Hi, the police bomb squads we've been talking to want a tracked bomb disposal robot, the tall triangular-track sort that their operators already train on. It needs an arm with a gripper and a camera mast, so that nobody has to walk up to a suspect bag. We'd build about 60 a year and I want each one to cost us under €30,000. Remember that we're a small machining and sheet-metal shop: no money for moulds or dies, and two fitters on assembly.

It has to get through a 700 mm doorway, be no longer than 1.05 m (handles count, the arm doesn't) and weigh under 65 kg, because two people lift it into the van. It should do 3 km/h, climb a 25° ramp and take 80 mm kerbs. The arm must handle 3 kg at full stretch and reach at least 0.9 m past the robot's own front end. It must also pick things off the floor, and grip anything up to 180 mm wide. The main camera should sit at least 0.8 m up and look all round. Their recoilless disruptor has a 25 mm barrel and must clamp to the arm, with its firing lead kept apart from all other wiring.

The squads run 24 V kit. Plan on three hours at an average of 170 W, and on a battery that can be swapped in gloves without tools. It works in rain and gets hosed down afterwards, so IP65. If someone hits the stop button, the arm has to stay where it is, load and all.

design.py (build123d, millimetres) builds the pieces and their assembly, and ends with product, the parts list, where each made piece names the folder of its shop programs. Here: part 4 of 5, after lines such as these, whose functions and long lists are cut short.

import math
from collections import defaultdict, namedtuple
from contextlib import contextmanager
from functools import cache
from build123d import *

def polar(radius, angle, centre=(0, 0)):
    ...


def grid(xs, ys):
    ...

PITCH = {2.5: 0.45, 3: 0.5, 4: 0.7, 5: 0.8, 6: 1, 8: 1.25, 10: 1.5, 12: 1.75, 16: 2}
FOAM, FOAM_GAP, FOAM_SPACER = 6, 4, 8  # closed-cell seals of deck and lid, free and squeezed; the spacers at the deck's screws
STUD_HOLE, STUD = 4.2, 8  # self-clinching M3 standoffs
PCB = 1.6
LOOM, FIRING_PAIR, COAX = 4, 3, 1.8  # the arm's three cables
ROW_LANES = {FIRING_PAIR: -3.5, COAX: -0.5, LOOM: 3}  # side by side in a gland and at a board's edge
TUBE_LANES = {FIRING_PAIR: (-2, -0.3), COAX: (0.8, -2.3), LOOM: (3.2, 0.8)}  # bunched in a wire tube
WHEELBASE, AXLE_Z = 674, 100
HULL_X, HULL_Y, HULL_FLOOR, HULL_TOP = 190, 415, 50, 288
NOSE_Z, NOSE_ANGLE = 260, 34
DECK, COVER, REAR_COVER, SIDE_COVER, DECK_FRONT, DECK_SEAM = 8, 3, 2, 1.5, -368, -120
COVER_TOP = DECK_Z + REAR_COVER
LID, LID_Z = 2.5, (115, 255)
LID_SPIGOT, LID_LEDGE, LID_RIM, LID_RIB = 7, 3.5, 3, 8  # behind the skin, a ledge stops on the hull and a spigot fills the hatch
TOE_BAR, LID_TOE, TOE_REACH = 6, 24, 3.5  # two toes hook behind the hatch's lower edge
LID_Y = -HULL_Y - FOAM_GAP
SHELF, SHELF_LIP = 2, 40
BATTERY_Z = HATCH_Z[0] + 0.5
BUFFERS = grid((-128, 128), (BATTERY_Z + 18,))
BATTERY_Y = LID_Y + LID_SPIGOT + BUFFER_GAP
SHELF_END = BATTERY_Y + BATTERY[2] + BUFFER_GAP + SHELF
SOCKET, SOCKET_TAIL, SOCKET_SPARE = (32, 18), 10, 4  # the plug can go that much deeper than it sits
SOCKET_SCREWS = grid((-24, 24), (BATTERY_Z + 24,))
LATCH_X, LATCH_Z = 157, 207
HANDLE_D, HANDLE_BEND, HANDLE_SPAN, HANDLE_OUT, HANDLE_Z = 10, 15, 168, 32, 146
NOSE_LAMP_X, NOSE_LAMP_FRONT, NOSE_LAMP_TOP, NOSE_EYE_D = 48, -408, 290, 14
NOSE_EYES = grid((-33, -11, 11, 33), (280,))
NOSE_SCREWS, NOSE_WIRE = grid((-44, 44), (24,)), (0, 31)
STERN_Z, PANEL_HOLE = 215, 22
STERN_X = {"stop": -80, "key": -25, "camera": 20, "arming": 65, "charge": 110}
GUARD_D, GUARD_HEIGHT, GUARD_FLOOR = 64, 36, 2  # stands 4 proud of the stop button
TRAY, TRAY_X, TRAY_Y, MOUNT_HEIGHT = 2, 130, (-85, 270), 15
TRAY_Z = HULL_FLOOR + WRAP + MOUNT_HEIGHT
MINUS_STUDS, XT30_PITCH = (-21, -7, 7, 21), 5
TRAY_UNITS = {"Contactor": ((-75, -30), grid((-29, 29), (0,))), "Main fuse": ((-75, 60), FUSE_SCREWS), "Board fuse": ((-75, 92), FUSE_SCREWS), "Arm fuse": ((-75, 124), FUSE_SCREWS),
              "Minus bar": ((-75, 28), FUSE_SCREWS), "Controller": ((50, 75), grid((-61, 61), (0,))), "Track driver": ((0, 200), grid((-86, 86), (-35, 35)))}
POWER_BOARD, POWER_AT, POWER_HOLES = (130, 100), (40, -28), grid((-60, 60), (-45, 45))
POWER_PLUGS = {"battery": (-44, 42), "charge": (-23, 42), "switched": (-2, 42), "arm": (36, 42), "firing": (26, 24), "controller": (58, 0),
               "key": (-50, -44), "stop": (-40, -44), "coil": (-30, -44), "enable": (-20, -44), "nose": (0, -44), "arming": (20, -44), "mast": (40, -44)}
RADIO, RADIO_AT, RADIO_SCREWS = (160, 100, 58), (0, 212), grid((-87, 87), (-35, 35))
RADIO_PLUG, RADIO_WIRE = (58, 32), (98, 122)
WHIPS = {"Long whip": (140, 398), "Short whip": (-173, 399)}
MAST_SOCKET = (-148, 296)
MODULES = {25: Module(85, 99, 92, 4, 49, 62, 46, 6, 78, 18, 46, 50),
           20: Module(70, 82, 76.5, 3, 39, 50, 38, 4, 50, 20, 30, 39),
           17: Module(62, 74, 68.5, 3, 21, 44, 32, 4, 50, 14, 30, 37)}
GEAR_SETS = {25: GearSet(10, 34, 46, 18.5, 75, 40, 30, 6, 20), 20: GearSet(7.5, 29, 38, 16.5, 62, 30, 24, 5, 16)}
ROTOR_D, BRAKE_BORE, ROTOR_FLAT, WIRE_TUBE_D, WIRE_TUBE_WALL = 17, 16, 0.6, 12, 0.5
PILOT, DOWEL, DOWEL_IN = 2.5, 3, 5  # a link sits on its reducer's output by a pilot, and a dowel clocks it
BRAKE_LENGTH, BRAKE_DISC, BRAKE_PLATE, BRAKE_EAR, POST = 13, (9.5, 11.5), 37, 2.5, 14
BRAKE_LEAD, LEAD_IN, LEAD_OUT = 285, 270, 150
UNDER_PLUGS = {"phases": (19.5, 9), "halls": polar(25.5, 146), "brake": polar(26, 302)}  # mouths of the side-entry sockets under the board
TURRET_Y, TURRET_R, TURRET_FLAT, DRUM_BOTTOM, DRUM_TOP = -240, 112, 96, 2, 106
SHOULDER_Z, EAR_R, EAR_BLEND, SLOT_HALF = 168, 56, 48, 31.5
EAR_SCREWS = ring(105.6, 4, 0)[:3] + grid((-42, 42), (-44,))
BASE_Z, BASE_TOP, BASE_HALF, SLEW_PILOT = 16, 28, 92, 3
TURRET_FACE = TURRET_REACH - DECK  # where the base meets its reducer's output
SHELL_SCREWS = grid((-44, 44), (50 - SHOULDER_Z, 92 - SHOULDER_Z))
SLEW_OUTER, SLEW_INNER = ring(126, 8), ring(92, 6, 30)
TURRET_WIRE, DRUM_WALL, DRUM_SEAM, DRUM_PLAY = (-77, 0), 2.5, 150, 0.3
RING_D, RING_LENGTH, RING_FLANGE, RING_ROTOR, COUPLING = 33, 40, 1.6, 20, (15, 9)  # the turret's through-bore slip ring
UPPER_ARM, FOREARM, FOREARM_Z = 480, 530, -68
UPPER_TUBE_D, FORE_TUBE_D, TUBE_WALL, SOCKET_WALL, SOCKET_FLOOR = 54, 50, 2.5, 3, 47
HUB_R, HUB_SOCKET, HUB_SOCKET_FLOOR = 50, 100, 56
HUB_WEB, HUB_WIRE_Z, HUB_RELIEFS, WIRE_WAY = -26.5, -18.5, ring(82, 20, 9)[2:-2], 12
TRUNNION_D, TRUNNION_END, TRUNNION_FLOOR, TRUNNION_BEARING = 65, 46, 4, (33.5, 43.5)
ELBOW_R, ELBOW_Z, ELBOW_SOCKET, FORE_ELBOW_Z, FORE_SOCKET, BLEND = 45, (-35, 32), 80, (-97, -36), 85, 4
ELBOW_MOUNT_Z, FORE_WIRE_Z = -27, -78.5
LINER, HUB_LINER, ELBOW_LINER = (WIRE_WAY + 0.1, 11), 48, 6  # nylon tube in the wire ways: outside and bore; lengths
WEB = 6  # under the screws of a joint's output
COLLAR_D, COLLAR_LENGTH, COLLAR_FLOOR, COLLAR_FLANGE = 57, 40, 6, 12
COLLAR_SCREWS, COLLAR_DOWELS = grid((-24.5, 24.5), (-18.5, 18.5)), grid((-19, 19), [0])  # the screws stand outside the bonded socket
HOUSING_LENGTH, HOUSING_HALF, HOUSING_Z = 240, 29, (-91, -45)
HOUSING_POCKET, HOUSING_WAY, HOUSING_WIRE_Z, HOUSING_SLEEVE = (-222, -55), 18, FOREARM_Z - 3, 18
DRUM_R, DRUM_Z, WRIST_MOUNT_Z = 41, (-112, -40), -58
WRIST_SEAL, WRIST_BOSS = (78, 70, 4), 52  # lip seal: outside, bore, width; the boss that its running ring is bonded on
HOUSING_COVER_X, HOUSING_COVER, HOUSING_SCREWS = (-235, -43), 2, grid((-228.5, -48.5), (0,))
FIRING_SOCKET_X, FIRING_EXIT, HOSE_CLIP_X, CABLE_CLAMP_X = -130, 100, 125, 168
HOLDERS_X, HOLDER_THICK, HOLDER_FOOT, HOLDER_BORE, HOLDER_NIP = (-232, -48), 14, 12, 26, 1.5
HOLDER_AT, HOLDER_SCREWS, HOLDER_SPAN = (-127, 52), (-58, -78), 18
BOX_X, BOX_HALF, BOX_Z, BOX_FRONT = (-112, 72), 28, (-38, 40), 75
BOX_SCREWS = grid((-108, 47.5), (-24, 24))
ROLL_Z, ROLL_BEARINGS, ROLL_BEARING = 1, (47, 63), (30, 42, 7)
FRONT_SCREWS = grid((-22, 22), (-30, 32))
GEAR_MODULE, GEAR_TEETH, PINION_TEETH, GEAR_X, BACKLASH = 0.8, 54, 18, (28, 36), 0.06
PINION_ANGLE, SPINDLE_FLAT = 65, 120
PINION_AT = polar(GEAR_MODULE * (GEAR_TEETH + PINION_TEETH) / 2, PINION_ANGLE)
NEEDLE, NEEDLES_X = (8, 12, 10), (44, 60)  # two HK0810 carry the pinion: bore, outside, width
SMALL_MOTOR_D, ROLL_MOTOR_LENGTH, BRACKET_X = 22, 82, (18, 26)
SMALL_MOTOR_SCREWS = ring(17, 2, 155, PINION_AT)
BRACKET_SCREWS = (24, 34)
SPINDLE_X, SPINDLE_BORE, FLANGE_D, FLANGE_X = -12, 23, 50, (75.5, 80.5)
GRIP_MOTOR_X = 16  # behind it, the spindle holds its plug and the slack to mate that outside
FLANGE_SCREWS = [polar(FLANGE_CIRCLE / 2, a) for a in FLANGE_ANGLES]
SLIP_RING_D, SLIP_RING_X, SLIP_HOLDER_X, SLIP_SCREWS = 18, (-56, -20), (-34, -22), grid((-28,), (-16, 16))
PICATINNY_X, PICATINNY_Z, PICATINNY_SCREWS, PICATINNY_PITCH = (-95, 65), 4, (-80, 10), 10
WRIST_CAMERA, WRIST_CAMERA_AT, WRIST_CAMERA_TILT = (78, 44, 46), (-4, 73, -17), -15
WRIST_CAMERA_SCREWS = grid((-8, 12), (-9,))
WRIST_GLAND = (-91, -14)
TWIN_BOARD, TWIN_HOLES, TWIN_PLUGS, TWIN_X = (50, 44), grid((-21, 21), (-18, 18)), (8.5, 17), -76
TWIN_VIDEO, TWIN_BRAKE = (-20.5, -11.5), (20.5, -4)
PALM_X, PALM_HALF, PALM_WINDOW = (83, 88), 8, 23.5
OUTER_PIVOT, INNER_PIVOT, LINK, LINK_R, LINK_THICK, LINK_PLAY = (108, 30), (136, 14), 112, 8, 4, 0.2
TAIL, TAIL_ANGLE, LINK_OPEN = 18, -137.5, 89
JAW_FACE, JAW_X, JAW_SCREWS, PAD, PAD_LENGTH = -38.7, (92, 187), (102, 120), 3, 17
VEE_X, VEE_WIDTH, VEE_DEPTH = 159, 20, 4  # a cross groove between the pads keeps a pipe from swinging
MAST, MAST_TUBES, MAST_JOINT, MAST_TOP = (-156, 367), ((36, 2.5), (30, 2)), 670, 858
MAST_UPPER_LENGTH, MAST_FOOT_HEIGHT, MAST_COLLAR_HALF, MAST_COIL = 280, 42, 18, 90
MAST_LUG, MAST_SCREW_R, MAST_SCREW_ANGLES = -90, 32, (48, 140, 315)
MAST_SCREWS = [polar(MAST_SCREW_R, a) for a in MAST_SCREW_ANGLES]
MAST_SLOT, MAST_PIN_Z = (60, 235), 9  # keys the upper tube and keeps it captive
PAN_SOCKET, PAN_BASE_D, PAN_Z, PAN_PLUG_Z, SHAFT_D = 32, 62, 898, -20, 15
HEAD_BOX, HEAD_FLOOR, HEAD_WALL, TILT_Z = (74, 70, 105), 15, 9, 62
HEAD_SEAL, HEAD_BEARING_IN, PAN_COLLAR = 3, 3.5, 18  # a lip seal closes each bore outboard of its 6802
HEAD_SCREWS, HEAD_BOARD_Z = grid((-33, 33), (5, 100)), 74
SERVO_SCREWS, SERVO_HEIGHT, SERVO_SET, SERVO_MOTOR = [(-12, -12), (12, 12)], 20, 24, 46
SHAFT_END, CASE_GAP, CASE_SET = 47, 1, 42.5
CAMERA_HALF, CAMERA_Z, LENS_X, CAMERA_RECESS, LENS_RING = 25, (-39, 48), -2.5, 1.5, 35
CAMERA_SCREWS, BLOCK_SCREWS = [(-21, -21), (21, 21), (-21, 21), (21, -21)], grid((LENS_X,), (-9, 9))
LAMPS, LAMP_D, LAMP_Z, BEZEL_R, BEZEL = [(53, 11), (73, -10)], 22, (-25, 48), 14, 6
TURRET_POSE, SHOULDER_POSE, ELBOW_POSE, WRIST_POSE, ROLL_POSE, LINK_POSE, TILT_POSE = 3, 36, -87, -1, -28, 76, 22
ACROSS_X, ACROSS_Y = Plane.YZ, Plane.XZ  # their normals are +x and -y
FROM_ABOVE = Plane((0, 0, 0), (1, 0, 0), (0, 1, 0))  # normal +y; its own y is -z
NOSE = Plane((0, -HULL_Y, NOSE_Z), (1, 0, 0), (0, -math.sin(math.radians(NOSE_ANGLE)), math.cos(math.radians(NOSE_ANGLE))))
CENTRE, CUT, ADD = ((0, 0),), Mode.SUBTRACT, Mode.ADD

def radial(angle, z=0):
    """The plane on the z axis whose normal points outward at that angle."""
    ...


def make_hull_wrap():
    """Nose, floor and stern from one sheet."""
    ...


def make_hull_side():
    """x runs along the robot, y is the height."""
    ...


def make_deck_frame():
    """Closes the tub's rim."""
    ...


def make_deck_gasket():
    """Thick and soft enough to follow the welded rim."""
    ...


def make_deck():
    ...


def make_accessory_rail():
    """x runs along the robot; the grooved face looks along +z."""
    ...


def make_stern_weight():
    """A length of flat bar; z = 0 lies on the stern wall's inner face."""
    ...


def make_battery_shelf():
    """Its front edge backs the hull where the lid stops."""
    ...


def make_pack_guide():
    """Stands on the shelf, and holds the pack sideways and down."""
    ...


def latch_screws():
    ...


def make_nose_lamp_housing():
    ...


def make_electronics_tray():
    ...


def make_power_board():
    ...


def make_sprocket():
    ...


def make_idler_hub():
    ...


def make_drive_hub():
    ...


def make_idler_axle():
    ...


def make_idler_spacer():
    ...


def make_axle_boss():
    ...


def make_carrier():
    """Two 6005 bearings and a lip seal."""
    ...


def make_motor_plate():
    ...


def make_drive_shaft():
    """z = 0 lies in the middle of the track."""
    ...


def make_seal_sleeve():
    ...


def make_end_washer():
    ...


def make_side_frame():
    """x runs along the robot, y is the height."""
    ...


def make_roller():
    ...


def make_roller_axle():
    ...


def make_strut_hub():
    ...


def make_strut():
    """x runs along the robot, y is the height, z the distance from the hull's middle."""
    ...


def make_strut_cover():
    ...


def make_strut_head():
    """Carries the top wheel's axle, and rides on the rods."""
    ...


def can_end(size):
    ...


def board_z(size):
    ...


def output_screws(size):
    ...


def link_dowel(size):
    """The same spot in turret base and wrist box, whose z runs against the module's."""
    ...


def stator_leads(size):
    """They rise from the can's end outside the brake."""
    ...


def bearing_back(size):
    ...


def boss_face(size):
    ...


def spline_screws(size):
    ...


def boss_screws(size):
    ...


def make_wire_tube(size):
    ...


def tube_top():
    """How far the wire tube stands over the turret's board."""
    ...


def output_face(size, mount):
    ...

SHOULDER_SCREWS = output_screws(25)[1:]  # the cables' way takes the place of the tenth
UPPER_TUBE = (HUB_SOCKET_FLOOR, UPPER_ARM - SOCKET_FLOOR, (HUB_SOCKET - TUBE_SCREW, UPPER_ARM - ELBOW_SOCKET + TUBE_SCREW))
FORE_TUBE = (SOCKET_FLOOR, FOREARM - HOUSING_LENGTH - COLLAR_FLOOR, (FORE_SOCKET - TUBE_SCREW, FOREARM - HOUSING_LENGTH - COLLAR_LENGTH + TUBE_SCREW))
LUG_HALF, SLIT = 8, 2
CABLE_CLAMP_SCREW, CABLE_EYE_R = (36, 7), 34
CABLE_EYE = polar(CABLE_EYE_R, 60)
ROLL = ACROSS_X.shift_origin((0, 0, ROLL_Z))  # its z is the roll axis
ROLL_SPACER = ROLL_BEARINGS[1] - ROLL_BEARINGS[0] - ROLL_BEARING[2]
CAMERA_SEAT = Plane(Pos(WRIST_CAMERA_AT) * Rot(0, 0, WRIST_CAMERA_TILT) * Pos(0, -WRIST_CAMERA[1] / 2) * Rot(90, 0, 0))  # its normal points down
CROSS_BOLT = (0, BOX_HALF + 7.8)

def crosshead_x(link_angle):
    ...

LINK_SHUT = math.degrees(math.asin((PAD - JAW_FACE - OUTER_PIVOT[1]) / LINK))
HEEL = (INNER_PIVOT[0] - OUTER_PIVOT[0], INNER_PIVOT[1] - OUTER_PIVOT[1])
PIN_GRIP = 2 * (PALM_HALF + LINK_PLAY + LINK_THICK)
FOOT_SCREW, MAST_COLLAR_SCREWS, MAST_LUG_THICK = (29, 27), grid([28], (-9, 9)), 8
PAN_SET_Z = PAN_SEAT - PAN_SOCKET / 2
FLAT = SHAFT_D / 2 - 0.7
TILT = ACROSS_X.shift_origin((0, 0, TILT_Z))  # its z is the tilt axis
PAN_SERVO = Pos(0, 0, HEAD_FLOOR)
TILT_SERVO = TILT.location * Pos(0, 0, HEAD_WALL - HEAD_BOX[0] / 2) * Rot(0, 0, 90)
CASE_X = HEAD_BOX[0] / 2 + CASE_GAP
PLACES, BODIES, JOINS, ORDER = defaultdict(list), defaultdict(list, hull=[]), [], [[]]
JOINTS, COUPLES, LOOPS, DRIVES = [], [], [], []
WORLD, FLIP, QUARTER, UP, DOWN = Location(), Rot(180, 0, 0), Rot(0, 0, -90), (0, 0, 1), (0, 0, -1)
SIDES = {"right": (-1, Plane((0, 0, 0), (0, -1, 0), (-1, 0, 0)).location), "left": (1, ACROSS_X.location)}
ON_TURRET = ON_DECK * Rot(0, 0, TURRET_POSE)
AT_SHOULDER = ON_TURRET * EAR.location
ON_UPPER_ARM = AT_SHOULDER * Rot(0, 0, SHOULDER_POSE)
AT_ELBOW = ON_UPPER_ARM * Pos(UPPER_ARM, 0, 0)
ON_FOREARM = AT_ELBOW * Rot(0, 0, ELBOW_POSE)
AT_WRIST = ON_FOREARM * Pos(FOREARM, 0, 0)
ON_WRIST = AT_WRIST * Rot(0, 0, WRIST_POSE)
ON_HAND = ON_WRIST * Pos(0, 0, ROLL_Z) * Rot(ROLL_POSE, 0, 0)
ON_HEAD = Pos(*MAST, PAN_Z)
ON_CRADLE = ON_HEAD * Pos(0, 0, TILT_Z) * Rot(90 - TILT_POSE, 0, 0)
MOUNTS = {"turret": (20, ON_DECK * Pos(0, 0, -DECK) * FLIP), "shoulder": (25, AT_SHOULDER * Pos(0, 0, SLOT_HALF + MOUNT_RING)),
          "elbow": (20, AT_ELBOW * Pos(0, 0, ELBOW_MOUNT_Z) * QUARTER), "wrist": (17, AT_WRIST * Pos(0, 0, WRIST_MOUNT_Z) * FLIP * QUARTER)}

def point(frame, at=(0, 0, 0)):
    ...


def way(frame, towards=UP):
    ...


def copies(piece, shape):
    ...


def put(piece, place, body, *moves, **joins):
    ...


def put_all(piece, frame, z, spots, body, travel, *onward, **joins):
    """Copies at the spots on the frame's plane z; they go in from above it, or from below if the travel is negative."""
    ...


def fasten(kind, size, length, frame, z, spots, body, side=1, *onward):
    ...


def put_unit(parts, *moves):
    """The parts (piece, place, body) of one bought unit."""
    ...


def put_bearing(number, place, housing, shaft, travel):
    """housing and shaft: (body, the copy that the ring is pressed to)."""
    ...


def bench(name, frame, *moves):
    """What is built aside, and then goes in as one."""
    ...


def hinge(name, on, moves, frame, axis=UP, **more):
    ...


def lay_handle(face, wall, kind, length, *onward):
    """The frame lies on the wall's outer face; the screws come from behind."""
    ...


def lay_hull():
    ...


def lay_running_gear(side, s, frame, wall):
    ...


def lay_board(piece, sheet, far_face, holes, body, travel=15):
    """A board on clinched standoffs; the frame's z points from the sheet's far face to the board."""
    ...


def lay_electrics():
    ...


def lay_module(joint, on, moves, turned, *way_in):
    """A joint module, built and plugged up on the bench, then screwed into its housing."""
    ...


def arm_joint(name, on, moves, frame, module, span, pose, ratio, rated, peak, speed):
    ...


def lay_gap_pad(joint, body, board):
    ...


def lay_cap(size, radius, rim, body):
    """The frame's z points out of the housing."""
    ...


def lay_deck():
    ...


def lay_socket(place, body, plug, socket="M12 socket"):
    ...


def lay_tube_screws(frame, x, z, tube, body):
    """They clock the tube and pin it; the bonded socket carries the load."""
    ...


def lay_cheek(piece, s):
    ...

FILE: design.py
def lay_shoulder():
    with bench("turret base", ON_TURRET, (0, 0, 15)):
        base = put("Turret base", ON_TURRET, "turret")
        put_all("Dowel 3x10", ON_TURRET, TURRET_FACE + DOWEL_IN, link_dowel(20), "turret", -10, press=base)
    put("Split gland", ON_TURRET * Pos(0, 0, BASE_TOP) * Rot(0, 0, 180), "turret", (0, 0, 12))
    fasten("Cap", 5, 25, ON_TURRET, BASE_TOP, SLEW_INNER, "turret")
    fasten("Cap", 4, 20, ON_TURRET, BASE_TOP, output_screws(20), "turret")
    lay_cheek("Right cheek", 1)
    module = lay_module("shoulder", "turret", "upper arm", SHOULDER_POSE, (0, 0, 120))
    with bench("shoulder hub", ON_UPPER_ARM, (0, 0, -50)):
        hub = put("Shoulder hub", ON_UPPER_ARM, "upper arm")
        put("Shoulder seal", ON_UPPER_ARM * Pos(0, 0, SLOT_HALF - 5), "upper arm", (0, 0, 10), press=hub)
        put("Hub liner", ON_UPPER_ARM * ACROSS_X.location * Pos(0, HUB_WIRE_Z, HUB_SOCKET_FLOOR - HUB_LINER), "upper arm", (0, 0, 100), press=hub)
    lay_cheek("Left cheek", -1)
    with bench("trunnion", ON_UPPER_ARM, (0, 0, -100)):
        trunnion = put("Trunnion", ON_UPPER_ARM, "upper arm")
        outer, _ = put_bearing("6813", AT_SHOULDER * Pos(0, 0, -TRUNNION_BEARING[1]), ("turret", None), ("upper arm", trunnion), 50)
    JOINS.append([outer, "Left cheek-1", "glue"])
    fasten("Cap", 6, 30, ON_UPPER_ARM, HUB_WEB - TRUNNION_FLOOR, SHOULDER_SCREWS, "upper arm", -1)
    arm_joint("shoulder", "turret", "upper arm", AT_SHOULDER, module, (0, 150), SHOULDER_POSE, 160, 110, 220, 15)
    for half in (0, 180):
        put("Turret", ON_TURRET * Rot(0, 0, half), "turret", (0, -120, 0))
    lay_gap_pad("shoulder", "turret", "Joint board-2")
    for cheek in (AT_SHOULDER, AT_SHOULDER * Rot(0, 180, 0)):
        cover = put("Turret cover", cheek * Pos(0, 0, TURRET_FLAT), "turret", (0, 0, 12))
        put("Vent plug", cheek * Pos(0, 0, TURRET_FLAT + SIDE_COVER), "turret", (0, 0, 8), glue=cover)
        fasten("Button", 3, 8, cheek, TURRET_FLAT + SIDE_COVER, EAR_SCREWS, "turret")
        fasten("Button", 3, 12, cheek, TURRET_FLAT + SIDE_COVER, SHELL_SCREWS, "turret")
    return hub


def lay_arm(hub):
    tube = put("Upper arm tube", ON_UPPER_ARM, "upper arm", (60, 0, 0), glue=hub)
    put("Elbow housing", AT_ELBOW * Rot(0, 0, 180), "upper arm", (-50, 0, 0), glue=tube)
    for x in UPPER_TUBE[2]:
        lay_tube_screws(ON_UPPER_ARM, x, 0, UPPER_TUBE_D, "upper arm")
    module = lay_module("elbow", "upper arm", "forearm", ELBOW_POSE + 90, (0, 0, 105))
    lay_gap_pad("elbow", "upper arm", "Joint board-3")
    lay_cap(20, ELBOW_R, AT_ELBOW * Rot(0, 0, 180) * Pos(0, 0, ELBOW_Z[1]), "upper arm")
    with bench("forearm elbow", ON_FOREARM, (0, 0, -40)):
        elbow = put("Forearm elbow", ON_FOREARM, "forearm")
        put("Joint sleeve", ON_FOREARM * Pos(0, 0, output_face(20, ELBOW_MOUNT_Z) - WEB), "forearm", (0, 0, -50), press=elbow)
        put("Elbow seal", ON_FOREARM * Pos(0, 0, FORE_ELBOW_Z[1] - 4), "forearm", (0, 0, 10), press=elbow)
        put("Elbow liner", ON_FOREARM * ACROSS_X.location * Pos(0, FORE_WIRE_Z, SOCKET_FLOOR - ELBOW_LINER), "forearm", (0, 0, 50), press=elbow)
    fasten("Cap", 4, 14, ON_FOREARM, output_face(20, ELBOW_MOUNT_Z) - WEB, output_screws(20), "forearm", -1)
    lay_cap(20, ELBOW_R, ON_FOREARM * Pos(0, 0, FORE_ELBOW_Z[0]) * FLIP, "forearm")
    arm_joint("elbow", "upper arm", "forearm", AT_ELBOW, module, (-160, 0), ELBOW_POSE, 160, 60, 120, 20)

    line = ON_FOREARM * Pos(0, 0, FOREARM_Z)
    tube = put("Forearm tube", line, "forearm", (50, 0, 0), glue=elbow)
    put("Hose clip", line * ACROSS_X.location * Pos(0, 0, HOSE_CLIP_X) * Rot(0, 0, 270), "forearm", (0, 0, 170), clamp=tube)
    clamp = line * ACROSS_X.location * Pos(0, 0, CABLE_CLAMP_X) * Rot(0, 0, 120)
    eye = put("Cable clamp", clamp, "forearm", (0, 0, 130), clamp=tube)
    put("Clamp sleeve", clamp * Pos(*CABLE_EYE), "forearm", (0, 0, 20), press=eye)
    fasten("Cap", 4, 16, clamp * FROM_ABOVE.location, LUG_HALF, [(CABLE_CLAMP_SCREW[0], -CABLE_CLAMP_SCREW[1])], "forearm")
    put("Cable gland 3", line * ACROSS_Y.location * Pos(FIRING_EXIT, 0, FORE_TUBE_D / 2), "forearm", (0, 0, 12), glue=tube)  # on sealant
    collar = AT_WRIST * Plane((-HOUSING_LENGTH, 0, FOREARM_Z), (0, 1, 0), (-1, 0, 0)).location
    put("Forearm collar", collar, "forearm", (0, 0, -45), glue=tube)
    with bench("forearm end", ON_FOREARM, (50, 0, 0)):
        housing = put("Forearm housing", AT_WRIST, "forearm")
        put_all("Dowel 3x10", collar, -DOWEL_IN, COLLAR_DOWELS, "forearm", 10, press=housing)
        wire_way = AT_WRIST * ACROSS_X.location * Pos(0, HOUSING_WIRE_Z)
        put("Housing sleeve", wire_way * Pos(0, 0, -HOUSING_LENGTH), "forearm", (0, 0, -25), press=housing)
        put("Housing sleeve", wire_way * Pos(0, 0, HOUSING_POCKET[1] - 1), "forearm", (0, 0, -25), (0, 45, 0), press=housing)
    for spot in COLLAR_SCREWS:
        fasten("Cap", 4, 20, collar, COLLAR_FLANGE, [spot], "forearm", 1, (0, 0, 25), (*spot, 0))
    for x in FORE_TUBE[2]:
        lay_tube_screws(ON_FOREARM, x, FOREARM_Z, FORE_TUBE_D, "forearm")
    module = lay_module("wrist", "forearm", "wrist", 90 - WRIST_POSE, (0, 0, 85))
    lay_cap(17, DRUM_R, AT_WRIST * Pos(0, 0, DRUM_Z[0]) * Rot(0, 180, 0), "forearm")
    put("Wrist seal", AT_WRIST * Pos(0, 0, DRUM_Z[1] - WRIST_SEAL[2]), "forearm", (0, 0, 15), press=housing)
    arm_joint("wrist", "forearm", "wrist", AT_WRIST, module, (-100, 100), WRIST_POSE, 120, 24, 54, 30)
    put("Forearm cover", AT_WRIST * Pos(0, 0, HOUSING_Z[1] - HOUSING_COVER), "forearm", (0, 0, 12))
    fasten("Button", 3, 8, AT_WRIST, HOUSING_Z[1], HOUSING_SCREWS, "forearm")
    lay_socket(AT_WRIST * ACROSS_Y.location * Pos(FIRING_SOCKET_X, FOREARM_Z + 8, HOUSING_HALF), "forearm", "M12 angled plug", "Parking socket")
    for x in HOLDERS_X:
        holder = AT_WRIST * Plane((x, 0, 0), (0, 0, 1), (-1, 0, 0)).location
        put("Tool holder", holder, "forearm", (0, 30, 0))
        fasten("Cap", 6, 25, holder * FROM_ABOVE.location, HOUSING_HALF + HOLDER_FOOT, grid(HOLDER_SCREWS, [0]), "forearm")
        put("Holder cap", holder * Pos(*HOLDER_AT), "forearm", (0, 20, 0))
        fasten("Cap", 4, 16, holder * Pos(*HOLDER_AT) * FROM_ABOVE.location, 9, grid((-HOLDER_SPAN, HOLDER_SPAN), [0]), "forearm")


def lay_wrist():
    fixed, rolled, floor = ON_WRIST * ROLL.location, ON_HAND * ACROSS_X.location, WRIST_MOUNT_Z + MODULES[17].reach + WEB
    with bench("wrist box", ON_WRIST, (0, 0, 15)):
        box = put("Wrist box", ON_WRIST, "wrist")
        put_all("Dowel 3x10", ON_WRIST, floor - WEB + DOWEL_IN, link_dowel(17), "wrist", -10, press=box)
        put("Wrist seal ring", ON_WRIST, "wrist", (0, 0, -10), glue=box)
        lay_board("Twin board", box, ON_WRIST * Pos(TWIN_X, 0, BOX_Z[0]), TWIN_HOLES, "wrist", 80)
    put("Joint sleeve", ON_WRIST * Pos(0, 0, floor - WEB), "wrist", (0, 0, 85), press=box)
    fasten("Cap", 4, 14, ON_WRIST, floor, output_screws(17), "wrist")
    for x in NEEDLES_X:
        put("Needle bearing", fixed * Pos(*PINION_AT, x), "wrist", (0, 0, 35), press=box)
    hub = rolled * Rot(0, 0, SPINDLE_FLAT)
    gear = put("Roll gear", hub, "hand", (0, 0, -14), (70, 0, 0))
    with bench("roll spindle", fixed, (0, 0, 95)):
        spindle = put("Roll spindle", hub, "hand")
        put("Wrist front", fixed, "wrist", (0, 0, -95))
        put_bearing("6806", fixed * Pos(0, 0, ROLL_BEARINGS[1]), ("wrist", box), ("hand", spindle), -90)
        put("Roll inner spacer", rolled * Pos(0, 0, ROLL_BEARINGS[1] - ROLL_SPACER), "hand", (0, 0, -80))
        put("Roll outer spacer", fixed * Pos(0, 0, ROLL_BEARINGS[1] - ROLL_SPACER), "wrist", (0, 0, -80))
        put_bearing("6806", fixed * Pos(0, 0, ROLL_BEARINGS[0]), ("wrist", box), ("hand", spindle), -75)
    fasten("Countersunk", 3, 8, fixed, BOX_FRONT, FRONT_SCREWS, "wrist")
    fasten("Set", 4, 6, hub * radial(0, GEAR_X[1] + 4).location, ROLL_BEARING[0] / 2 + 3.5, CENTRE, "hand")
    with bench("slip ring", ON_WRIST, (-8, 0, 0), (0, 0, 85)):
        holder = put("Slip ring holder", ON_WRIST, "wrist")
        stator, rotor = put_unit([("Slip ring stator", fixed, "wrist"), ("Slip ring rotor", rolled, "hand")], (0, 0, 40))
        JOINS.extend([[stator, holder, "glue"], [rotor, spindle, "glue"]])
    fasten("Cap", 3, 10, ON_WRIST, floor + 5, SLIP_SCREWS, "wrist")

    meshed = PINION_ANGLE + 180 - (180 - (PINION_ANGLE - ROLL_POSE - SPINDLE_FLAT) * GEAR_TEETH) / PINION_TEETH
    pinion = fixed * Pos(*PINION_AT) * Rot(0, 0, 80 + (meshed - 80) % (360 / PINION_TEETH))
    with bench("roll drive", ON_WRIST, (-30, 0, 0), (0, 0, 35)):
        put("Roll motor bracket", fixed, "wrist")
        motor = put_unit([("Roll gearmotor", fixed * Pos(*PINION_AT, BRACKET_X[0]), "wrist"), ("Roll gearmotor shaft", pinion * Pos(0, 0, BRACKET_X[0]), "roll pinion")], (0, 0, -30))
        put_all("Motor screw", fixed, BRACKET_X[1] - 3, SMALL_MOTOR_SCREWS, "wrist", 22)
        wheel = put("Roll pinion", pinion, "roll pinion", (0, 0, 20))
    fasten("Countersunk", 3, 10, ON_WRIST * ACROSS_Y.location, BOX_HALF, grid([sum(BRACKET_X) / 2], BRACKET_SCREWS), "wrist")
    hinge("roll", "wrist", "hand", rolled * Pos(0, 0, ROLL_BEARINGS[1]))
    hinge("roll pinion", "wrist", "roll pinion", pinion * Pos(0, 0, NEEDLES_X[1]))
    COUPLES.append({"follows": "roll pinion", "drive": "roll", "ratio": -GEAR_TEETH / PINION_TEETH, "between": [wheel, gear]})
    DRIVES.append({"joint": "roll", "by": motor, "rated": 10, "peak": 12, "speed": 60, "brake": True})

    put("Picatinny rail", ON_WRIST, "wrist", (0, 20, 0))
    fasten("Cap", 4, 8, ON_WRIST * FROM_ABOVE.location, BOX_HALF + 3, grid(PICATINNY_SCREWS, [-PICATINNY_Z]), "wrist")
    put("Cable gland 3", ON_WRIST * FROM_ABOVE.location * Pos(WRIST_GLAND[0], -WRIST_GLAND[1], BOX_HALF), "wrist", (0, 0, 12))
    with bench("wrist camera", ON_WRIST, (95, 0, 0)):
        put("Camera bracket", ON_WRIST, "wrist")
        put("Wrist camera", ON_WRIST * CAMERA_SEAT.location, "wrist", (0, 0, -10))
        fasten("Cap", 4, 10, ON_WRIST * CAMERA_SEAT.location, 5, WRIST_CAMERA_SCREWS, "wrist")
    fasten("Cap", 3, 35, ON_WRIST, PICATINNY_Z + 15, [CROSS_BOLT], "wrist")
    put("Nut M3", ON_WRIST * Pos(*CROSS_BOLT, PICATINNY_Z - 17.4), "wrist", (0, 0, -8), (-60, 0, 0), (0, 60, 0))
    put("Wrist cover", ON_WRIST * Pos(0, 0, BOX_Z[1]), "wrist", (0, 0, 25))
    fasten("Button", 3, 8, ON_WRIST, BOX_Z[1] + COVER, BOX_SCREWS, "wrist")


def lay_gripper():
    rolled, here, outer_face = ON_HAND * ACROSS_X.location, crosshead_x(LINK_POSE), PIN_GRIP / 2
    motor = put_unit([("Grip gearmotor", rolled, "hand"), ("Lead screw", rolled, "lead screw")], (0, 0, 75))
    with bench("palm", ON_HAND, (50, 0, 0)):
        palm = put("Palm", ON_HAND, "hand")
        for s in (-1, 1):
            put_all("Bush", ON_HAND, -PALM_HALF, [(x, s * y) for x, y in (OUTER_PIVOT, INNER_PIVOT)], "hand", 20, press=palm)
        crosshead = put("Crosshead", ON_HAND * Pos(here, 0, 0), "crosshead", (0, 0, 35))
    fasten("Cap", 5, 12, rolled, PALM_X[1], FLANGE_SCREWS, "hand")
    span = [crosshead_x(LINK_SHUT) - here, crosshead_x(LINK_OPEN) - here]
    JOINTS.append({"name": "grip", "type": "slide", "on": "hand", "moves": "crosshead", "at": point(ON_HAND, (here, 0, 0)), "axis": way(rolled), "range": span})
    hinge("lead screw", "hand", "lead screw", rolled * Pos(0, 0, PALM_X[0]))
    COUPLES.append({"follows": "lead screw", "drive": "grip", "ratio": -360 / 2, "between": [motor[1], crosshead]})
    DRIVES.append({"joint": "grip", "by": motor, "rated": 2060, "peak": 2450, "speed": 2.5})
    for side, frame in (("upper", ON_HAND), ("lower", ON_HAND * FLIP)):
        finger, outer, inner = f"{side} finger", f"{side} outer link", f"{side} inner link"
        knuckle, links = frame * Pos(*polar(LINK, LINK_POSE, OUTER_PIVOT)), {outer: frame * Pos(*OUTER_PIVOT) * Rot(0, 0, LINK_POSE), inner: frame * Pos(*INNER_PIVOT) * Rot(0, 0, LINK_POSE)}
        for z, travel in ((-outer_face, -20), (outer_face - LINK_THICK, 20)):
            put("Outer link", links[outer] * Pos(0, 0, z), outer, (0, 0, travel))
            put("Inner link", links[inner] * Pos(0, 0, z), inner, (0, 0, travel))
        with bench(finger, knuckle, (0, 60, 0)):
            put_all("Bush", knuckle, -PALM_HALF, [(0, 0), HEEL], finger, 20, press=put("Finger", knuckle, finger))
            jaw = put("Jaw", knuckle, finger, (0, -20, 0))
            fasten("Countersunk", 4, 14, knuckle * FROM_ABOVE.location, JAW_FACE, grid(JAW_SCREWS, [0]), finger, -1)
            put_all("Pad", knuckle * ACROSS_Y.location, -JAW_FACE, [(VEE_X + s * (VEE_WIDTH + PAD_LENGTH) / 2, 0) for s in (-1, 1)], finger, 10, glue=jaw)
        tail = polar(TAIL, TAIL_ANGLE)
        for link, spots in ((outer, [(0, 0), (LINK, 0), tail]), (inner, [(0, 0), (LINK, 0)])):
            for pin, spot in zip(put_all("Link pin", links[link], outer_face, spots, link, 32), spots):
                put("E-clip 5", links[link] * Pos(*spot, -outer_face - 0.78), link, (-8, 0, 0), (0, 0, -8), snap=pin)
            hinge(link, "hand", link, links[link], range=[LINK_SHUT - LINK_POSE, LINK_OPEN - LINK_POSE])
        hinge(finger, outer, finger, knuckle, range=[LINK_POSE - LINK_OPEN, LINK_POSE - LINK_SHUT])
        LOOPS.append({"between": [finger, inner], "at": point(links[inner], (LINK, 0, 0)), "axis": way(frame)})
        LOOPS.append({"between": ["crosshead", outer], "type": "slot", "at": point(links[outer], (*tail, 0)), "axis": way(frame), "along": way(frame, (0, 1, 0))})
    return span


def lay_mast():
    foot, collar = [Pos(*MAST, z) * Rot(0, 0, MAST_LUG) for z in (HULL_TOP, MAST_JOINT)]
    base = put("Mast foot", foot, "hull", (0, 0, 60))
    fasten("Cap", 4, 16, foot, MAST_LUG_THICK, MAST_SCREWS, "hull")
    lower = put("Lower mast", foot, "hull", (0, 0, 50), clamp=base)
    fasten("Cap", 5, 16, foot * FROM_ABOVE.location, LUG_HALF, [(FOOT_SCREW[0], -FOOT_SCREW[1])], "hull")
    clamp = put("Mast collar", collar, "hull", (0, 0, 30), clamp=lower)
    upper = put("Upper mast", Pos(*MAST, MAST_TOP - MAST_UPPER_LENGTH), "hull", (0, 0, 120), clamp=clamp)
    put("Mast plug", Pos(*MAST, MAST_TOP - 10), "hull", (0, 0, 15), press=upper)
    fasten("Cap", 4, 10, collar * radial(180, MAST_PIN_Z).location, 22, CENTRE, "hull")
    fasten("Cap", 5, 16, collar * FROM_ABOVE.location, LUG_HALF, [(x, -z) for x, z in MAST_COLLAR_SCREWS], "hull")
    spindle = put("Pan base", ON_HEAD, "hull", (0, 0, 45))
    for angle in (0, 90):
        fasten("Set", 4, 4, ON_HEAD * radial(angle, PAN_SET_Z).location, MAST_TUBES[1][0] / 2 + 4, CENTRE, "hull")
    lay_socket(ON_HEAD * radial(180, PAN_PLUG_Z).location * Pos(0, 0, PAN_BASE_D / 2 - 2), "hull", "M12 plug")
    return spindle

def lay_head(spindle):
    side, tilt = HEAD_BOX[0] / 2, ON_HEAD * TILT.location
    pan_hub, tilt_hub = ON_HEAD * PAN_SERVO * Rot(0, 0, 90), ON_CRADLE * Plane((HEAD_WALL - side, 0, 0), (0, 0, -1), (1, 0, 0)).location
    with bench("head", ON_HEAD, (0, 0, 50)):
        box = put("Head box", ON_HEAD, "head")
        for z in (5, 0):
            put_bearing("6802", ON_HEAD * Pos(0, 0, HEAD_BEARING_IN + z), ("head", box), ("hull", spindle), -20)
        put("Pan seal", ON_HEAD, "head", (0, 0, -10), press=box)
        pan = put_unit([("Servo case", ON_HEAD * PAN_SERVO, "head"), ("Servo hub", pan_hub, "hull")], (0, 70, 0))
        fasten("Countersunk", 3, 20, ON_HEAD, 0, SERVO_SCREWS, "head", -1)
        tilter = put_unit([("Servo case", ON_HEAD * TILT_SERVO, "head"), ("Servo hub", tilt_hub, "cradle")], (0, -80, 0))
        fasten("Countersunk", 3, 16, ON_HEAD * TILT_SERVO, -HEAD_WALL, SERVO_SCREWS, "head", -1)
        rings = [put_bearing("6802", tilt * Pos(0, 0, z), ("head", box), ("cradle", None), travel)[1] for z, travel in ((HEAD_BEARING_IN - side, -15), (side - HEAD_BEARING_IN - 5, 15))]
        shaft = put("Tilt shaft", ON_CRADLE, "cradle", (100, 0, 0), glue=rings)
        for s in (-1, 1):
            put_all("Tilt seal", tilt, s * (side - HEAD_SEAL), CENTRE, "head", s * 20, press=box)
    for hub, body in ((pan_hub, "hull"), (tilt_hub, "cradle")):
        fasten("Set", 4, 4, hub * radial(0, SERVO_SET).location, FLAT + 4, CENTRE, body)
    camera = ON_CRADLE * Pos(-CASE_X - CAMERA_HALF, 0, 0)
    with bench("head camera", camera, (-20, 0, 0)):
        case = put("Camera case", camera, "cradle", glue=shaft)
        put("Camera window", camera * Pos(LENS_X, 0, CAMERA_Z[1] - 2.5), "cradle", (0, 0, 10), glue=case)
        put("Camera block", camera * Pos(0, 0, CAMERA_Z[0]), "cradle", (0, 0, -90))
        put("Camera back", camera * Pos(0, 0, CAMERA_Z[0] - COVER), "cradle", (0, 0, -10))
        fasten("Button", 3, 8, camera, CAMERA_Z[0] - COVER, CAMERA_SCREWS + BLOCK_SCREWS, "cradle", -1)
    lamps = put("Lamp case", ON_CRADLE, "cradle", (20, 0, 0), glue=shaft)
    put_all("Head lamp", ON_CRADLE, LAMP_Z[1], LAMPS, "cradle", 45, glue=lamps)
    for x, length in ((-CASE_SET, 16), (CASE_SET, 6)):
        fasten("Set", 5, length, ON_CRADLE * ACROSS_Y.location, FLAT + length, [(x, 0)], "cradle")
    back = ON_HEAD * Plane((0, HEAD_BOX[1] / 2, 0), (-1, 0, 0), (0, 1, 0)).location
    with bench("head cover", back, (0, 0, 25)):
        cover = put("Head cover", back, "head")
        lay_board("Twin board", cover, back * Pos(0, HEAD_BOARD_Z, COVER) * FLIP, TWIN_HOLES, "head")
    fasten("Button", 3, 8, back, COVER, HEAD_SCREWS, "head")
    hinge("pan", "hull", "head", ON_HEAD, range=[-175, 175])
    hinge("tilt", "head", "cradle", ON_CRADLE, (-1, 0, 0), range=[-60 - TILT_POSE, 90 - TILT_POSE])
    DRIVES.extend([{"joint": "pan", "by": pan, "rated": 1, "peak": 2, "speed": 60}, {"joint": "tilt", "by": tilter, "rated": 1, "peak": 2, "speed": 40}])


def lay_battery():
    """The pack slides in on its own."""
    lid = Plane((0, LID_Y, 0), (1, 0, 0), (0, -1, 0)).location
    put("Battery", lid * Pos(0, 0, LID_Y - BATTERY_Y), "hull", (0, 0, 160))
    with bench("front lid", lid, (0, TOE_REACH + 1, 0), (0, 0, 40)):
        front = put("Front lid", lid, "hull")
        put("Lid gasket", lid * Pos(0, 0, -FOAM), "hull", (0, 0, -15), glue=front)
        put_all("Pack buffer", lid, -LID_SPIGOT, BUFFERS, "hull", -10)
        put("Toe bar", lid * Pos(0, HANDLE_Z, -LID_SPIGOT - TOE_BAR), "hull", (0, 0, -15))
        lay_handle(lid * Pos(0, HANDLE_Z, LID), LID + LID_SPIGOT + TOE_BAR, "Countersunk", 25)
    ORDER[-1][-1]["turn"] = {"at": [0, -HULL_Y, BATTERY_Z - LID_LEDGE], "axis": [1, 0, 0], "angle": 4}
    for k, s in enumerate((-1, 1), 1):
        put("Latch", lid * Pos(s * LATCH_X, LATCH_Z, LID), "hull", (0, *polar(25, NOSE_ANGLE)), clamp=f"Latch keeper-{k}")
    fasten("Button", 4, 8, lid, LID + 2, latch_screws(), "hull")


def lay_out():
    tracks = [lay_running_gear(side, *SIDES[side], wall) for side, wall in zip(SIDES, lay_hull())]
    lay_electrics()
    lay_deck()
    lay_arm(lay_shoulder())
    lay_wrist()
    span = lay_gripper()
    lay_head(lay_mast())
    lay_battery()
    # The tracks are endless: each is hooked over its wheels from the side, with the top wheel lowered
    ORDER[-1].extend({"put": [track], "in_place": "wound"} for track in tracks)
    return span


# ======== Cables ========
def route(body, frame, *corners):
    return [(body, Vector(point(frame, corner))) for corner in corners]


def cable(d, *legs, bend=None, finish="black rubber"):
    """A cable along the legs' corners, each rounded to the radius of its bends."""
    corners, through = [corner for leg in legs for corner in leg], []
    spans = [b - a for (_, a), (_, b) in zip(corners, corners[1:])]
    for k, (body, at) in enumerate(corners):
        before, after = spans[max(k - 1, 0)], spans[min(k, len(spans) - 1)]
        reach = (bend or 3.2 * d) * math.tan(math.radians(before.get_angle(after)) / 2)
        if bend:
            reach = min(reach, before.length / 2, after.length / 2)
        for along, span in ((-reach, before), (reach, after)):
            spot = at + span.normalized() * along
            if not through or math.dist(through[-1][1], tuple(spot)) > 0.8:
                through.append([body, [round(v, 2) for v in spot], [round(v, 3) for v in span.normalized()]])
    return {"d": d, "finish": finish, "through": through}


def hull(*corners):
    return route("hull", WORLD, *corners)


def board_leg(joint, body, angle, *corners, lane=(0, 0)):
    """Corners as (radius, height over a joint's board), in the plane through its axis, or through a lane beside it, at that angle."""
    size, mount = MOUNTS[joint]
    return route(body, mount, *[(*polar(r, angle, lane), board_z(size) + PCB + z) for r, z in corners])


def beside(leg, aside):
    """The corners of a cable that keeps its place beside the leg's line round every bend."""
    ways, corners = [(b - a).normalized() for (_, a), (_, b) in zip(leg, leg[1:])], []
    for (body, at), before, after in zip(leg, ways[:1] + ways, ways + ways[-1:]):
        mitre = (before + after).normalized()
        corners.append((body, at + aside - before * (aside.dot(mitre) / before.dot(mitre))))
        aside -= mitre * (2 * aside.dot(mitre))
    return corners


OVER_BOARD = 5.2


def onto_board(joint, body, lead, *corners):
    """Up past the flat of a joint's board. The loom ends at its plugs there; the firing pair and the coax pass over them."""
    return board_leg(joint, body, LEAD_IN, *corners, (18.5, OVER_BOARD), lane=(ROW_LANES[lead], 0))


def through_joint(joint, on, moves, lead, onward):
    """From a joint's board down its wire tube, where the cables twist, and along the onward leg."""
    (_, mount), lane = MOUNTS[joint], TUBE_LANES[lead]
    plugs = board_leg(joint, on, LEAD_OUT, (22, OVER_BOARD), lane=lane) if lead == LOOM else []
    half_turn = board_leg(joint, on, 0, (0, OVER_BOARD), (0, -12), lane=lane) + board_leg(joint, on, 0, (0, -40), lane=(-lane[1], lane[0]))
    return plugs + half_turn + beside(board_leg(joint, moves, 0, (0, -68)) + onward, -Vector(way(mount, (*lane, 0))))


def joint_leads():
    for joint, on in (("turret", "hull"), ("shoulder", "turret"), ("elbow", "upper arm"), ("wrist", "forearm")):
        size, mount = MOUNTS[joint]
        end, level, rim = can_end(size), board_z(size) - 1.7, MODULES[17 if joint == "turret" else size].brake / 2
        for d, (name, at) in zip((3, 2), stator_leads(size).items()):
            yield cable(d, route(on, mount, (*at, end - 7), (*at, level), (*UNDER_PLUGS[name], level)))
        yield cable(1.5, route(on, mount, (*polar(rim, BRAKE_LEAD), end + 5), (*polar(rim + 5, BRAKE_LEAD), level), (*UNDER_PLUGS["brake"], level)), finish="red rubber")


def hull_leads():
    tray, board, lid = TRAY_Z + TRAY, TRAY_Z + STUD + PCB, COVER_TOP
    contactor, fuse, controller, driver = tray + 60, tray + 28, tray + 26, tray + 38
    plug = {name: (POWER_AT[0] + x, POWER_AT[1] + y) for name, (x, y) in POWER_PLUGS.items()}

    def to_board(name, height, pole=0):
        """pole: 1 for an inlet's plus pin, -1 for its minus pin."""
        x, y = plug[name]
        return hull((x + pole * XT30_PITCH / 2, y, height), (x + pole * XT30_PITCH / 2, y, board))

    def from_minus_bar(stud, height):
        x, y = TRAY_UNITS["Minus bar"][0]
        return hull((x + MINUS_STUDS[stud], y, fuse), (x + MINUS_STUDS[stud], y, height))

    tail, level = SHELF_END - SHELF + SOCKET_TAIL, SOCKET_SCREWS[0][1]
    yield cable(6, hull((3.2, tail, level), (3.2, tail + 45, level), (-110, -100, 175), (-90, 60, 175), (-90, 60, fuse)), finish="red rubber")
    yield cable(6, hull((-3.2, tail, level), (-3.2, tail + 28, level), (-125, -110, level)), from_minus_bar(0, level)[::-1])
    yield cable(6, from_minus_bar(1, 150), hull((-74, 100, 150), (-22, 160, 150), (-22, 160, driver)))
    yield cable(3, from_minus_bar(2, 125), hull((10, 34, 125)), to_board("switched", 125, -1))
    yield cable(3, from_minus_bar(3, 112), to_board("battery", 112, -1))
    yield cable(6, hull((-60, 60, fuse), (-60, 60, 160), (-65, -30, 160), (-65, -30, contactor)), finish="red rubber")
    yield cable(6, hull((-85, -30, contactor), (-85, -30, 195), (-8, 160, 195), (-8, 160, driver)), finish="red rubber")
    yield cable(6, hull((-60, 62.5, fuse - 4), (-60, 89.5, fuse - 4)), finish="red rubber")
    yield cable(6, hull((8, 160, driver), (8, 160, 135), (-60, 124, 135), (-60, 124, fuse)), finish="red rubber")
    yield cable(3, hull((-90, 92, fuse), (-90, 92, 120), (-25, 75, 120)), to_board("battery", 120, 1), finish="red rubber")
    yield cable(3, hull((-90, 124, fuse), (-90, 124, 134), (-25, 90, 134), (-12, 28, 134)), to_board("switched", 134, 1), finish="red rubber")
    yield cable(3, hull((0, 240, driver), (0, 240, 185)), to_board("enable", 185))
    yield cable(3, hull((-53, -30, tray + 30), (-35, -30, tray + 30)), to_board("coil", tray + 30))
    yield cable(4, hull((30, 50, controller), (30, 50, 122)), to_board("controller", 122))
    yield cable(4, hull((10, 50, controller), (10, 50, 150), (22, 160, 150), (22, 160, driver)))
    for s in (-1, 1):
        yield cable(8, hull((s * 45, WHEELBASE / 2, AXLE_Z + 28), (s * 45, WHEELBASE / 2, 165), (s * 45, 240, 165), (s * 45, 240, driver)))
    for name, height in (("stop", 205), ("key", 213), ("arming", 205)):
        yield cable(4, hull((STERN_X[name], HULL_Y - 36 + GUARD_FLOOR * (name == "stop"), STERN_Z), (STERN_X[name], 300, STERN_Z)), to_board(name, height))
    yield cable(4, hull((STERN_X["camera"], HULL_Y - 30, STERN_Z), (STERN_X["camera"], 320, STERN_Z), (50, 50, 160), (50, 50, controller)))
    yield cable(4, hull((STERN_X["charge"], HULL_Y - 24, STERN_Z), (STERN_X["charge"], 300, STERN_Z), (120, 20, 165)), to_board("charge", 165))
    x, y, z = RADIO_AT[0] + RADIO_PLUG[0], RADIO_AT[1] - RADIO[1] / 2 - 41, lid + RADIO_PLUG[1]
    yield cable(4, hull((x, y, z), (x, y - 28, z), (RADIO_WIRE[0], y - 28, z + 8), (*RADIO_WIRE, z + 8), (*RADIO_WIRE, 245), (70, 50, 180), (70, 50, controller)))
    for k, (x, y) in enumerate(WHIPS.values()):
        yield cable(3, hull((-6 * k, RADIO_AT[1] + 6, lid - 12), (-6 * k, RADIO_AT[1] + 6, 255), (x, y, 255), (x, y, HULL_TOP - 16)))
    yield cable(4, hull((*MAST_SOCKET, lid - 6), (*MAST_SOCKET, 240), (-60, 120, 228)), to_board("mast", 228))
    for k, (x, z) in enumerate(NOSE_EYES):
        u = (k - 1.5) * 2
        yield cable(1.5, hull((x, NOSE_LAMP_FRONT + 6, z), (x, NOSE_LAMP_FRONT + 11.5, z + 1.5)), route("hull", NOSE.location, (u + math.copysign(4, u) * (abs(x) > 20), NOSE_WIRE[1] - 2, 5.5), (u, NOSE_WIRE[1], -4), (u, NOSE_WIRE[1], -14)),
                    hull((70 + u, -290, 255), (plug["nose"][0] + u, plug["nose"][1], 150), (plug["nose"][0] + u, plug["nose"][1], board)))
    yield cable(4, to_board("arm", 150)[::-1], board_leg("turret", "hull", LEAD_IN, (70, 4), (26, 4)))
    yield firing_lead(to_board("firing", 135)[::-1] + hull((110, -110, 165), (110, TURRET_Y + 20, 165)))
    yield video_lead(hull((90, 50, controller), (90, 50, 135), (118, -110, 155), (118, TURRET_Y - 10, 155)))


def to_shoulder(lead):
    """From the turret's wire tube through both glands."""
    lane, (x, _) = ROW_LANES[lead], TURRET_WIRE
    return (route("turret", ON_TURRET, (0, -lane, 10), (0, -lane, 66), (x, -lane, 66)) + route("turret", AT_SHOULDER, (lane, -46, -x))
            + onto_board("shoulder", "turret", lead, (33, OVER_BOARD)))


def to_elbow(lead):
    hub = route("upper arm", ON_UPPER_ARM, (0, 0, HUB_WIRE_Z), (90, 0, HUB_WIRE_Z))
    slack = route("upper arm", ON_UPPER_ARM, (UPPER_ARM / 2, -16, -2 * ROW_LANES[lead]))
    return through_joint("shoulder", "turret", "upper arm", lead, hub) + slack + onto_board("elbow", "upper arm", lead, (90, -22), (33.5, -22), (33.5, OVER_BOARD))


def to_forearm(lead):
    return through_joint("elbow", "upper arm", "forearm", lead, route("forearm", ON_FOREARM, (0, 0, FORE_WIRE_Z - 7), (39, 0, FORE_WIRE_Z), (65, 0, FORE_WIRE_Z)))


def to_wrist(lead):
    level = FOREARM_Z - 2 - WRIST_MOUNT_Z + board_z(17) + PCB
    slack = route("forearm", ON_FOREARM, (CABLE_CLAMP_X, -14, FOREARM_Z - 3 * ROW_LANES[lead]))
    return to_forearm(lead) + slack + onto_board("wrist", "forearm", lead, (HOUSING_LENGTH + 30, -level), (32, -level), (32, OVER_BOARD))


WRIST_BOARD_Z = BOX_Z[0] + STUD + PCB


def to_wrist_board(x, y, height):
    return route("wrist", ON_WRIST, (TWIN_X + x, y, height), (TWIN_X + x, y, WRIST_BOARD_Z))


def into_wrist_box(lead):
    return through_joint("wrist", "forearm", "wrist", lead, route("wrist", ON_WRIST, (0, 0, -19), (-36, 0, -19)))


def up_the_arm(lead):
    """Unbroken from its slack loop in the hull, through the slip ring's bore, to the elbow."""
    under = board_leg("turret", "hull", 0, (0, POST + RING_LENGTH + 20), (0, POST + RING_LENGTH), lane=(0, ROW_LANES[lead]))
    return under + to_shoulder(lead) + to_elbow(lead)


def firing_lead(start):
    """It leaves under the forearm, and is parked on a blind socket."""
    under, parked = -FORE_TUBE_D / 2 - 25, -HOUSING_HALF - 13
    return cable(FIRING_PAIR, start, up_the_arm(FIRING_PAIR), to_forearm(FIRING_PAIR), route(
        "forearm", ON_FOREARM, (FIRING_EXIT, -6, FOREARM_Z), (FIRING_EXIT, under, FOREARM_Z), (FIRING_EXIT + 30, under, FOREARM_Z), (CABLE_CLAMP_X - 12, -CABLE_EYE_R, FOREARM_Z),
        (CABLE_CLAMP_X + 40, -CABLE_EYE_R, FOREARM_Z), (FOREARM - HOUSING_LENGTH - 20, parked, FOREARM_Z + 8), (FOREARM + FIRING_SOCKET_X - 34, parked, FOREARM_Z + 8)))


def video_lead(start):
    return cable(COAX, start, up_the_arm(COAX), to_wrist(COAX), into_wrist_box(COAX), route("wrist", ON_WRIST, (-50, 2, -19)), to_wrist_board(*TWIN_VIDEO, -18))


def arm_leads():
    yield cable(LOOM, board_leg("turret", "hull", LEAD_OUT, (26, 4.5), (48, 4.5), (48, POST + RING_LENGTH / 2), (RING_D / 2, POST + RING_LENGTH / 2)))
    yield cable(LOOM, board_leg("turret", "turret", 90, (WIRE_TUBE_D / 2 - 1.9, tube_top() + 12), (ROW_LANES[LOOM], tube_top())), to_shoulder(LOOM))
    yield cable(LOOM, to_elbow(LOOM))
    yield cable(LOOM, to_wrist(LOOM))
    (along, across), tail, (y, z) = TWIN_PLUGS, BRACKET_X[0] - ROLL_MOTOR_LENGTH, PINION_AT
    yield cable(LOOM, into_wrist_box(LOOM), route("wrist", ON_WRIST, (-50, -4, -13)), to_wrist_board(along, across, -13))
    yield cable(2.5, route("wrist", ON_WRIST, (tail, y + 3, z), (tail - 16, y + 3, z), (tail - 16, -across, 12)), to_wrist_board(along, -across, -10))
    yield cable(1.5, route("wrist", ON_WRIST, (tail, y - 4, z), (tail - 7, y - 4, z), (tail - 2, -14, 14), (-56, -14, -14)), to_wrist_board(*TWIN_BRAKE, -15), finish="red rubber")
    yield cable(3, route("wrist", ON_WRIST, (SLIP_RING_X[0], 0, ROLL_Z), (TWIN_X + along, 0, ROLL_Z)), to_wrist_board(-along, across, ROLL_Z))
    yield cable(1.5, route("hand", ON_HAND, (SPINDLE_X + 4.5, 3.5, 0), *[(SPINDLE_X + 7 + 3 * k, *polar(11, 70 + 90 * k)) for k in range(7)], (GRIP_MOTOR_X - 0.5, *polar(8, 310))))
    (x, z), gland = WRIST_GLAND, Vector(CAMERA_SEAT.from_local_coords((-WRIST_CAMERA[0] / 2 - 8, -5, 12 - WRIST_CAMERA[1])))
    yield cable(3, to_wrist_board(x - TWIN_X, -across, z)[::-1], route("wrist", ON_WRIST, (x, BOX_HALF + 30, z), tuple(gland - CAMERA_SEAT.x_dir * 30), tuple(gland)))


def head_leads():
    def coil(radius, z, turns):
        return [(*polar(radius, 120 - 60 * k, MAST), z - MAST_COIL * k / 6) for k in range(round(6 * turns))]

    plug, (x, y) = PAN_Z + PAN_PLUG_Z, MAST
    yield cable(4, hull((x - PAN_BASE_D / 2 - 39, y, plug), (x - 120, y, plug), (x - 120, y + 6, plug - 46), *coil(27, 818, 1.34), (x + 32, y + 4, 660),
                        *coil(31, 636, 2.5)[3:], (MAST_SOCKET[0], MAST_SOCKET[1], 385), (*MAST_SOCKET, COVER_TOP + 41)), bend=30)
    board, across, (low, high) = HEAD_BOX[1] / 2 + COVER - STUD - PCB, TWIN_PLUGS[0], [HEAD_BOARD_Z + s * TWIN_PLUGS[1] for s in (-1, 1)]

    def to_board(x, z):
        return route("head", ON_HEAD, (x, board - 13, z), (x, board, z))

    yield cable(3, route("hull", ON_HEAD, (8 - PAN_BASE_D / 2, 0, PAN_PLUG_Z), (0, 0, PAN_PLUG_Z), (0, 0, 10)), route("head", ON_HEAD, (0, 0, 48), (-3, 14, 51)), to_board(-across, low)[1:])
    yield cable(2, route("head", ON_HEAD, (1, 21, HEAD_FLOOR + 19), (3, 17, 46)), to_board(across, low))
    servo = HEAD_WALL + (SERVO_HEIGHT - HEAD_BOX[0]) / 2
    yield cable(2, route("head", ON_HEAD, (servo, -21, TILT_Z + SERVO_MOTOR / 2), (servo, -21, 96)), to_board(-across, high))
    yield cable(2, to_board(across - 3, high)[::-1], route("cradle", ON_CRADLE, (9, 0, -22), (9, 0, 0), (LENS_X + 14 - CASE_X - CAMERA_HALF, 0, 0)))
    for k, (x, y) in enumerate(LAMPS):
        lane = math.copysign(1.3, y)
        yield cable(1.5, to_board(across + 3 * k, high)[::-1], route("cradle", ON_CRADLE, (15 + 2 * k, lane, -21), (15 + 2 * k, lane, 0), (x - 9, lane, 0), (x, y / 2, 0), (x, y / 2, LAMP_Z[1] - 36)))


def harness():
    return [*hull_leads(), *joint_leads(), *arm_leads(), *head_leads()]


# ======== Materials and bought units ========
ALUMINIUM, SHEET, STAINLESS = "aluminium 6061-T6", "aluminium 5052-H32", "stainless steel 303"
BLACK, COATED, BRIGHT, STEEL, PLASTIC, RUBBER = "#33373d anodised aluminium", "#3a3f49 paint", "aluminium", "stainless steel", "#26282c plastic", "black rubber"
REDUCERS = {25: "high-torque cup-type strain wave gear set size 25, 160:1, 85 across, 87 N m at 2000 rpm, 140 N m mean, 229 N m peak",
            20: "high-torque cup-type strain wave gear set size 20, 160:1, 70 across, 52 N m at 2000 rpm, 64 N m mean, 120 N m peak",
            17: "strain wave reducer size 17, 120:1, hollow, with crossed roller output bearing and input bearing"}
OUTPUT_BEARINGS = {size: f"crossed roller output bearing size {size}, sealed, with tapped holes in both rings" for size in GEAR_SETS}
TURRET_REDUCER = "strain wave reducer size 20, 160:1, hollow, as a gear set with input bearing and no output bearing"
MOTORS = {size: f"frameless brushless motor {rating}, with Hall sensors" for size, rating in ((25, "78 x 18, 24 V 100 W, 1.1 N m"), (20, "50 x 20, 24 V 60 W, 0.55 N m"), (17, "50 x 14, 24 V 30 W, 0.3 N m"))}
BRAKE, ELBOW_BRAKE, SHOULDER_BRAKE = [f"spring-applied friction brake {d} mm, 24 V {watts} W, {torque} N m, rated for emergency stops" for d, watts, torque in ((37, 4, 0.3), (39, 6, 0.6), (50, 6, 0.8))]
SLEW_BEARING = "crossed roller bearing 80 x 140 x 15, sealed, with mounting holes"
TRACK_MOTOR = "brushless geared motor 24 V 250 W, 3000 rpm, 25:1 planetary gearbox, with spring brake and encoder"
ROLL_MOTOR = "geared motor 22 mm, 24 V 20 W, 29 mN m, 231:1 planetary gearbox, with encoder and spring-applied friction brake of 20 mN m"
GRIP_MOTOR = "geared motor 22 mm, 24 V 20 W, 29 mN m, 84:1, with encoder, lead screw Tr10 x 2 and thrust bearings"
SERVO = "hollow-shaft worm-geared servo motor 24 V 5 W, 300:1, with motor encoder and absolute output encoder"
SLIP_RING = "slip ring, 6 ways of 2 A, with 12-bit absolute encoder"
TURRET_RING = "flanged through-bore slip ring, 12 bore, 2 ways of 15 A and 4 of 2 A"


def made(folder, material=ALUMINIUM, finish=BLACK, **more):
    return {"folder": folder, "material": material, "finish": finish, **more}


def bought(name, grams=None, finish=STEEL, **more):
    return {"bought": name, "finish": finish, **({"grams": grams} if grams else {}), **more}


def female(d, spots, z0, z1, pitch=None):
    return [{"male": False, "d": d, "pitch": pitch or PITCH[d], "from": [x, y, z0], "to": [x, y, z1]} for x, y in spots]


def male(d, z0, z1, pitch=None):
    return [{"male": True, "d": d, "pitch": pitch or PITCH[d], "from": [0, 0, z0], "to": [0, 0, z1]}]


def output_threads(size, reach):
    return female(MODULES[size].out_screw, output_screws(size), -reach, 11 - reach)


def outer_ring_threads(size):
    return female(MODULES[size].screw, spline_screws(size), bearing_back(size), bearing_back(size) - 11)


def inner_ring_threads(size):
    m, boss = MODULES[size], boss_face(size)
    return female(m.out_screw, output_screws(size), -m.reach, boss) + female(GEAR_SETS[size].boss_screw, boss_screws(size), boss, -m.reach)


if __name__ == "__main__":
    SHUT, OPEN = lay_out()
    assembly = Compound(children=[
        *copies("Hull wrap", make_hull_wrap()),  # Hull wrap
        *copies("Hull side", make_hull_side()),  # Hull side
        *copies("Battery shelf", make_battery_shelf()),  # Battery shelf
        *copies("Pack guide", make_pack_guide()),  # Pack guide
        *copies("Deck frame", make_deck_frame()),  # Deck frame
        *copies("Accessory rail", make_accessory_rail()),  # Accessory rail
        *copies("Stern weight", make_stern_weight()),  # Stern weight
        *copies("Nose lamp housing", make_nose_lamp_housing()),  # Nose lamp housing
        *copies("Motor plate", make_motor_plate()),  # Motor plate
        *copies("Bearing carrier", make_carrier()),  # Bearing carrier
        *copies("Drive shaft", make_drive_shaft()),  # Drive shaft
        *copies("Seal sleeve", make_seal_sleeve()),  # Seal sleeve
        *copies("Drive hub", make_drive_hub()),  # Drive hub
        *copies("Sprocket", make_sprocket()),  # Sprocket
        *copies("End washer", make_end_washer()),  # End washer
        *copies("Axle boss", make_axle_boss()),  # Axle boss
        *copies("Idler hub", make_idler_hub()),  # Idler hub
        *copies("Idler spacer", make_idler_spacer()),  # Idler spacer
        *copies("Idler axle", make_idler_axle()),  # Idler axle
        *copies("Side frame", make_side_frame()),  # Side frame
        *copies("Roller axle", make_roller_axle()),  # Roller axle
        *copies("Roller", make_roller()),  # Roller
        *copies("Strut hub", make_strut_hub()),  # Strut hub
        *copies("Strut", make_strut()),  # Strut
        *copies("Strut cover", make_strut_cover()),  # Strut cover
        *copies("Strut head", make_strut_head()),  # Strut head
        *copies("Electronics tray", make_electronics_tray()),  # Electronics tray
        *copies("Power board", make_power_board()),  # Power board
        *copies("Deck gasket", make_deck_gasket()),  # Deck gasket
        *copies("Deck", make_deck()),  # Deck
        *copies("Wire tube 20", make_wire_tube(20)),  # Wire tube 20
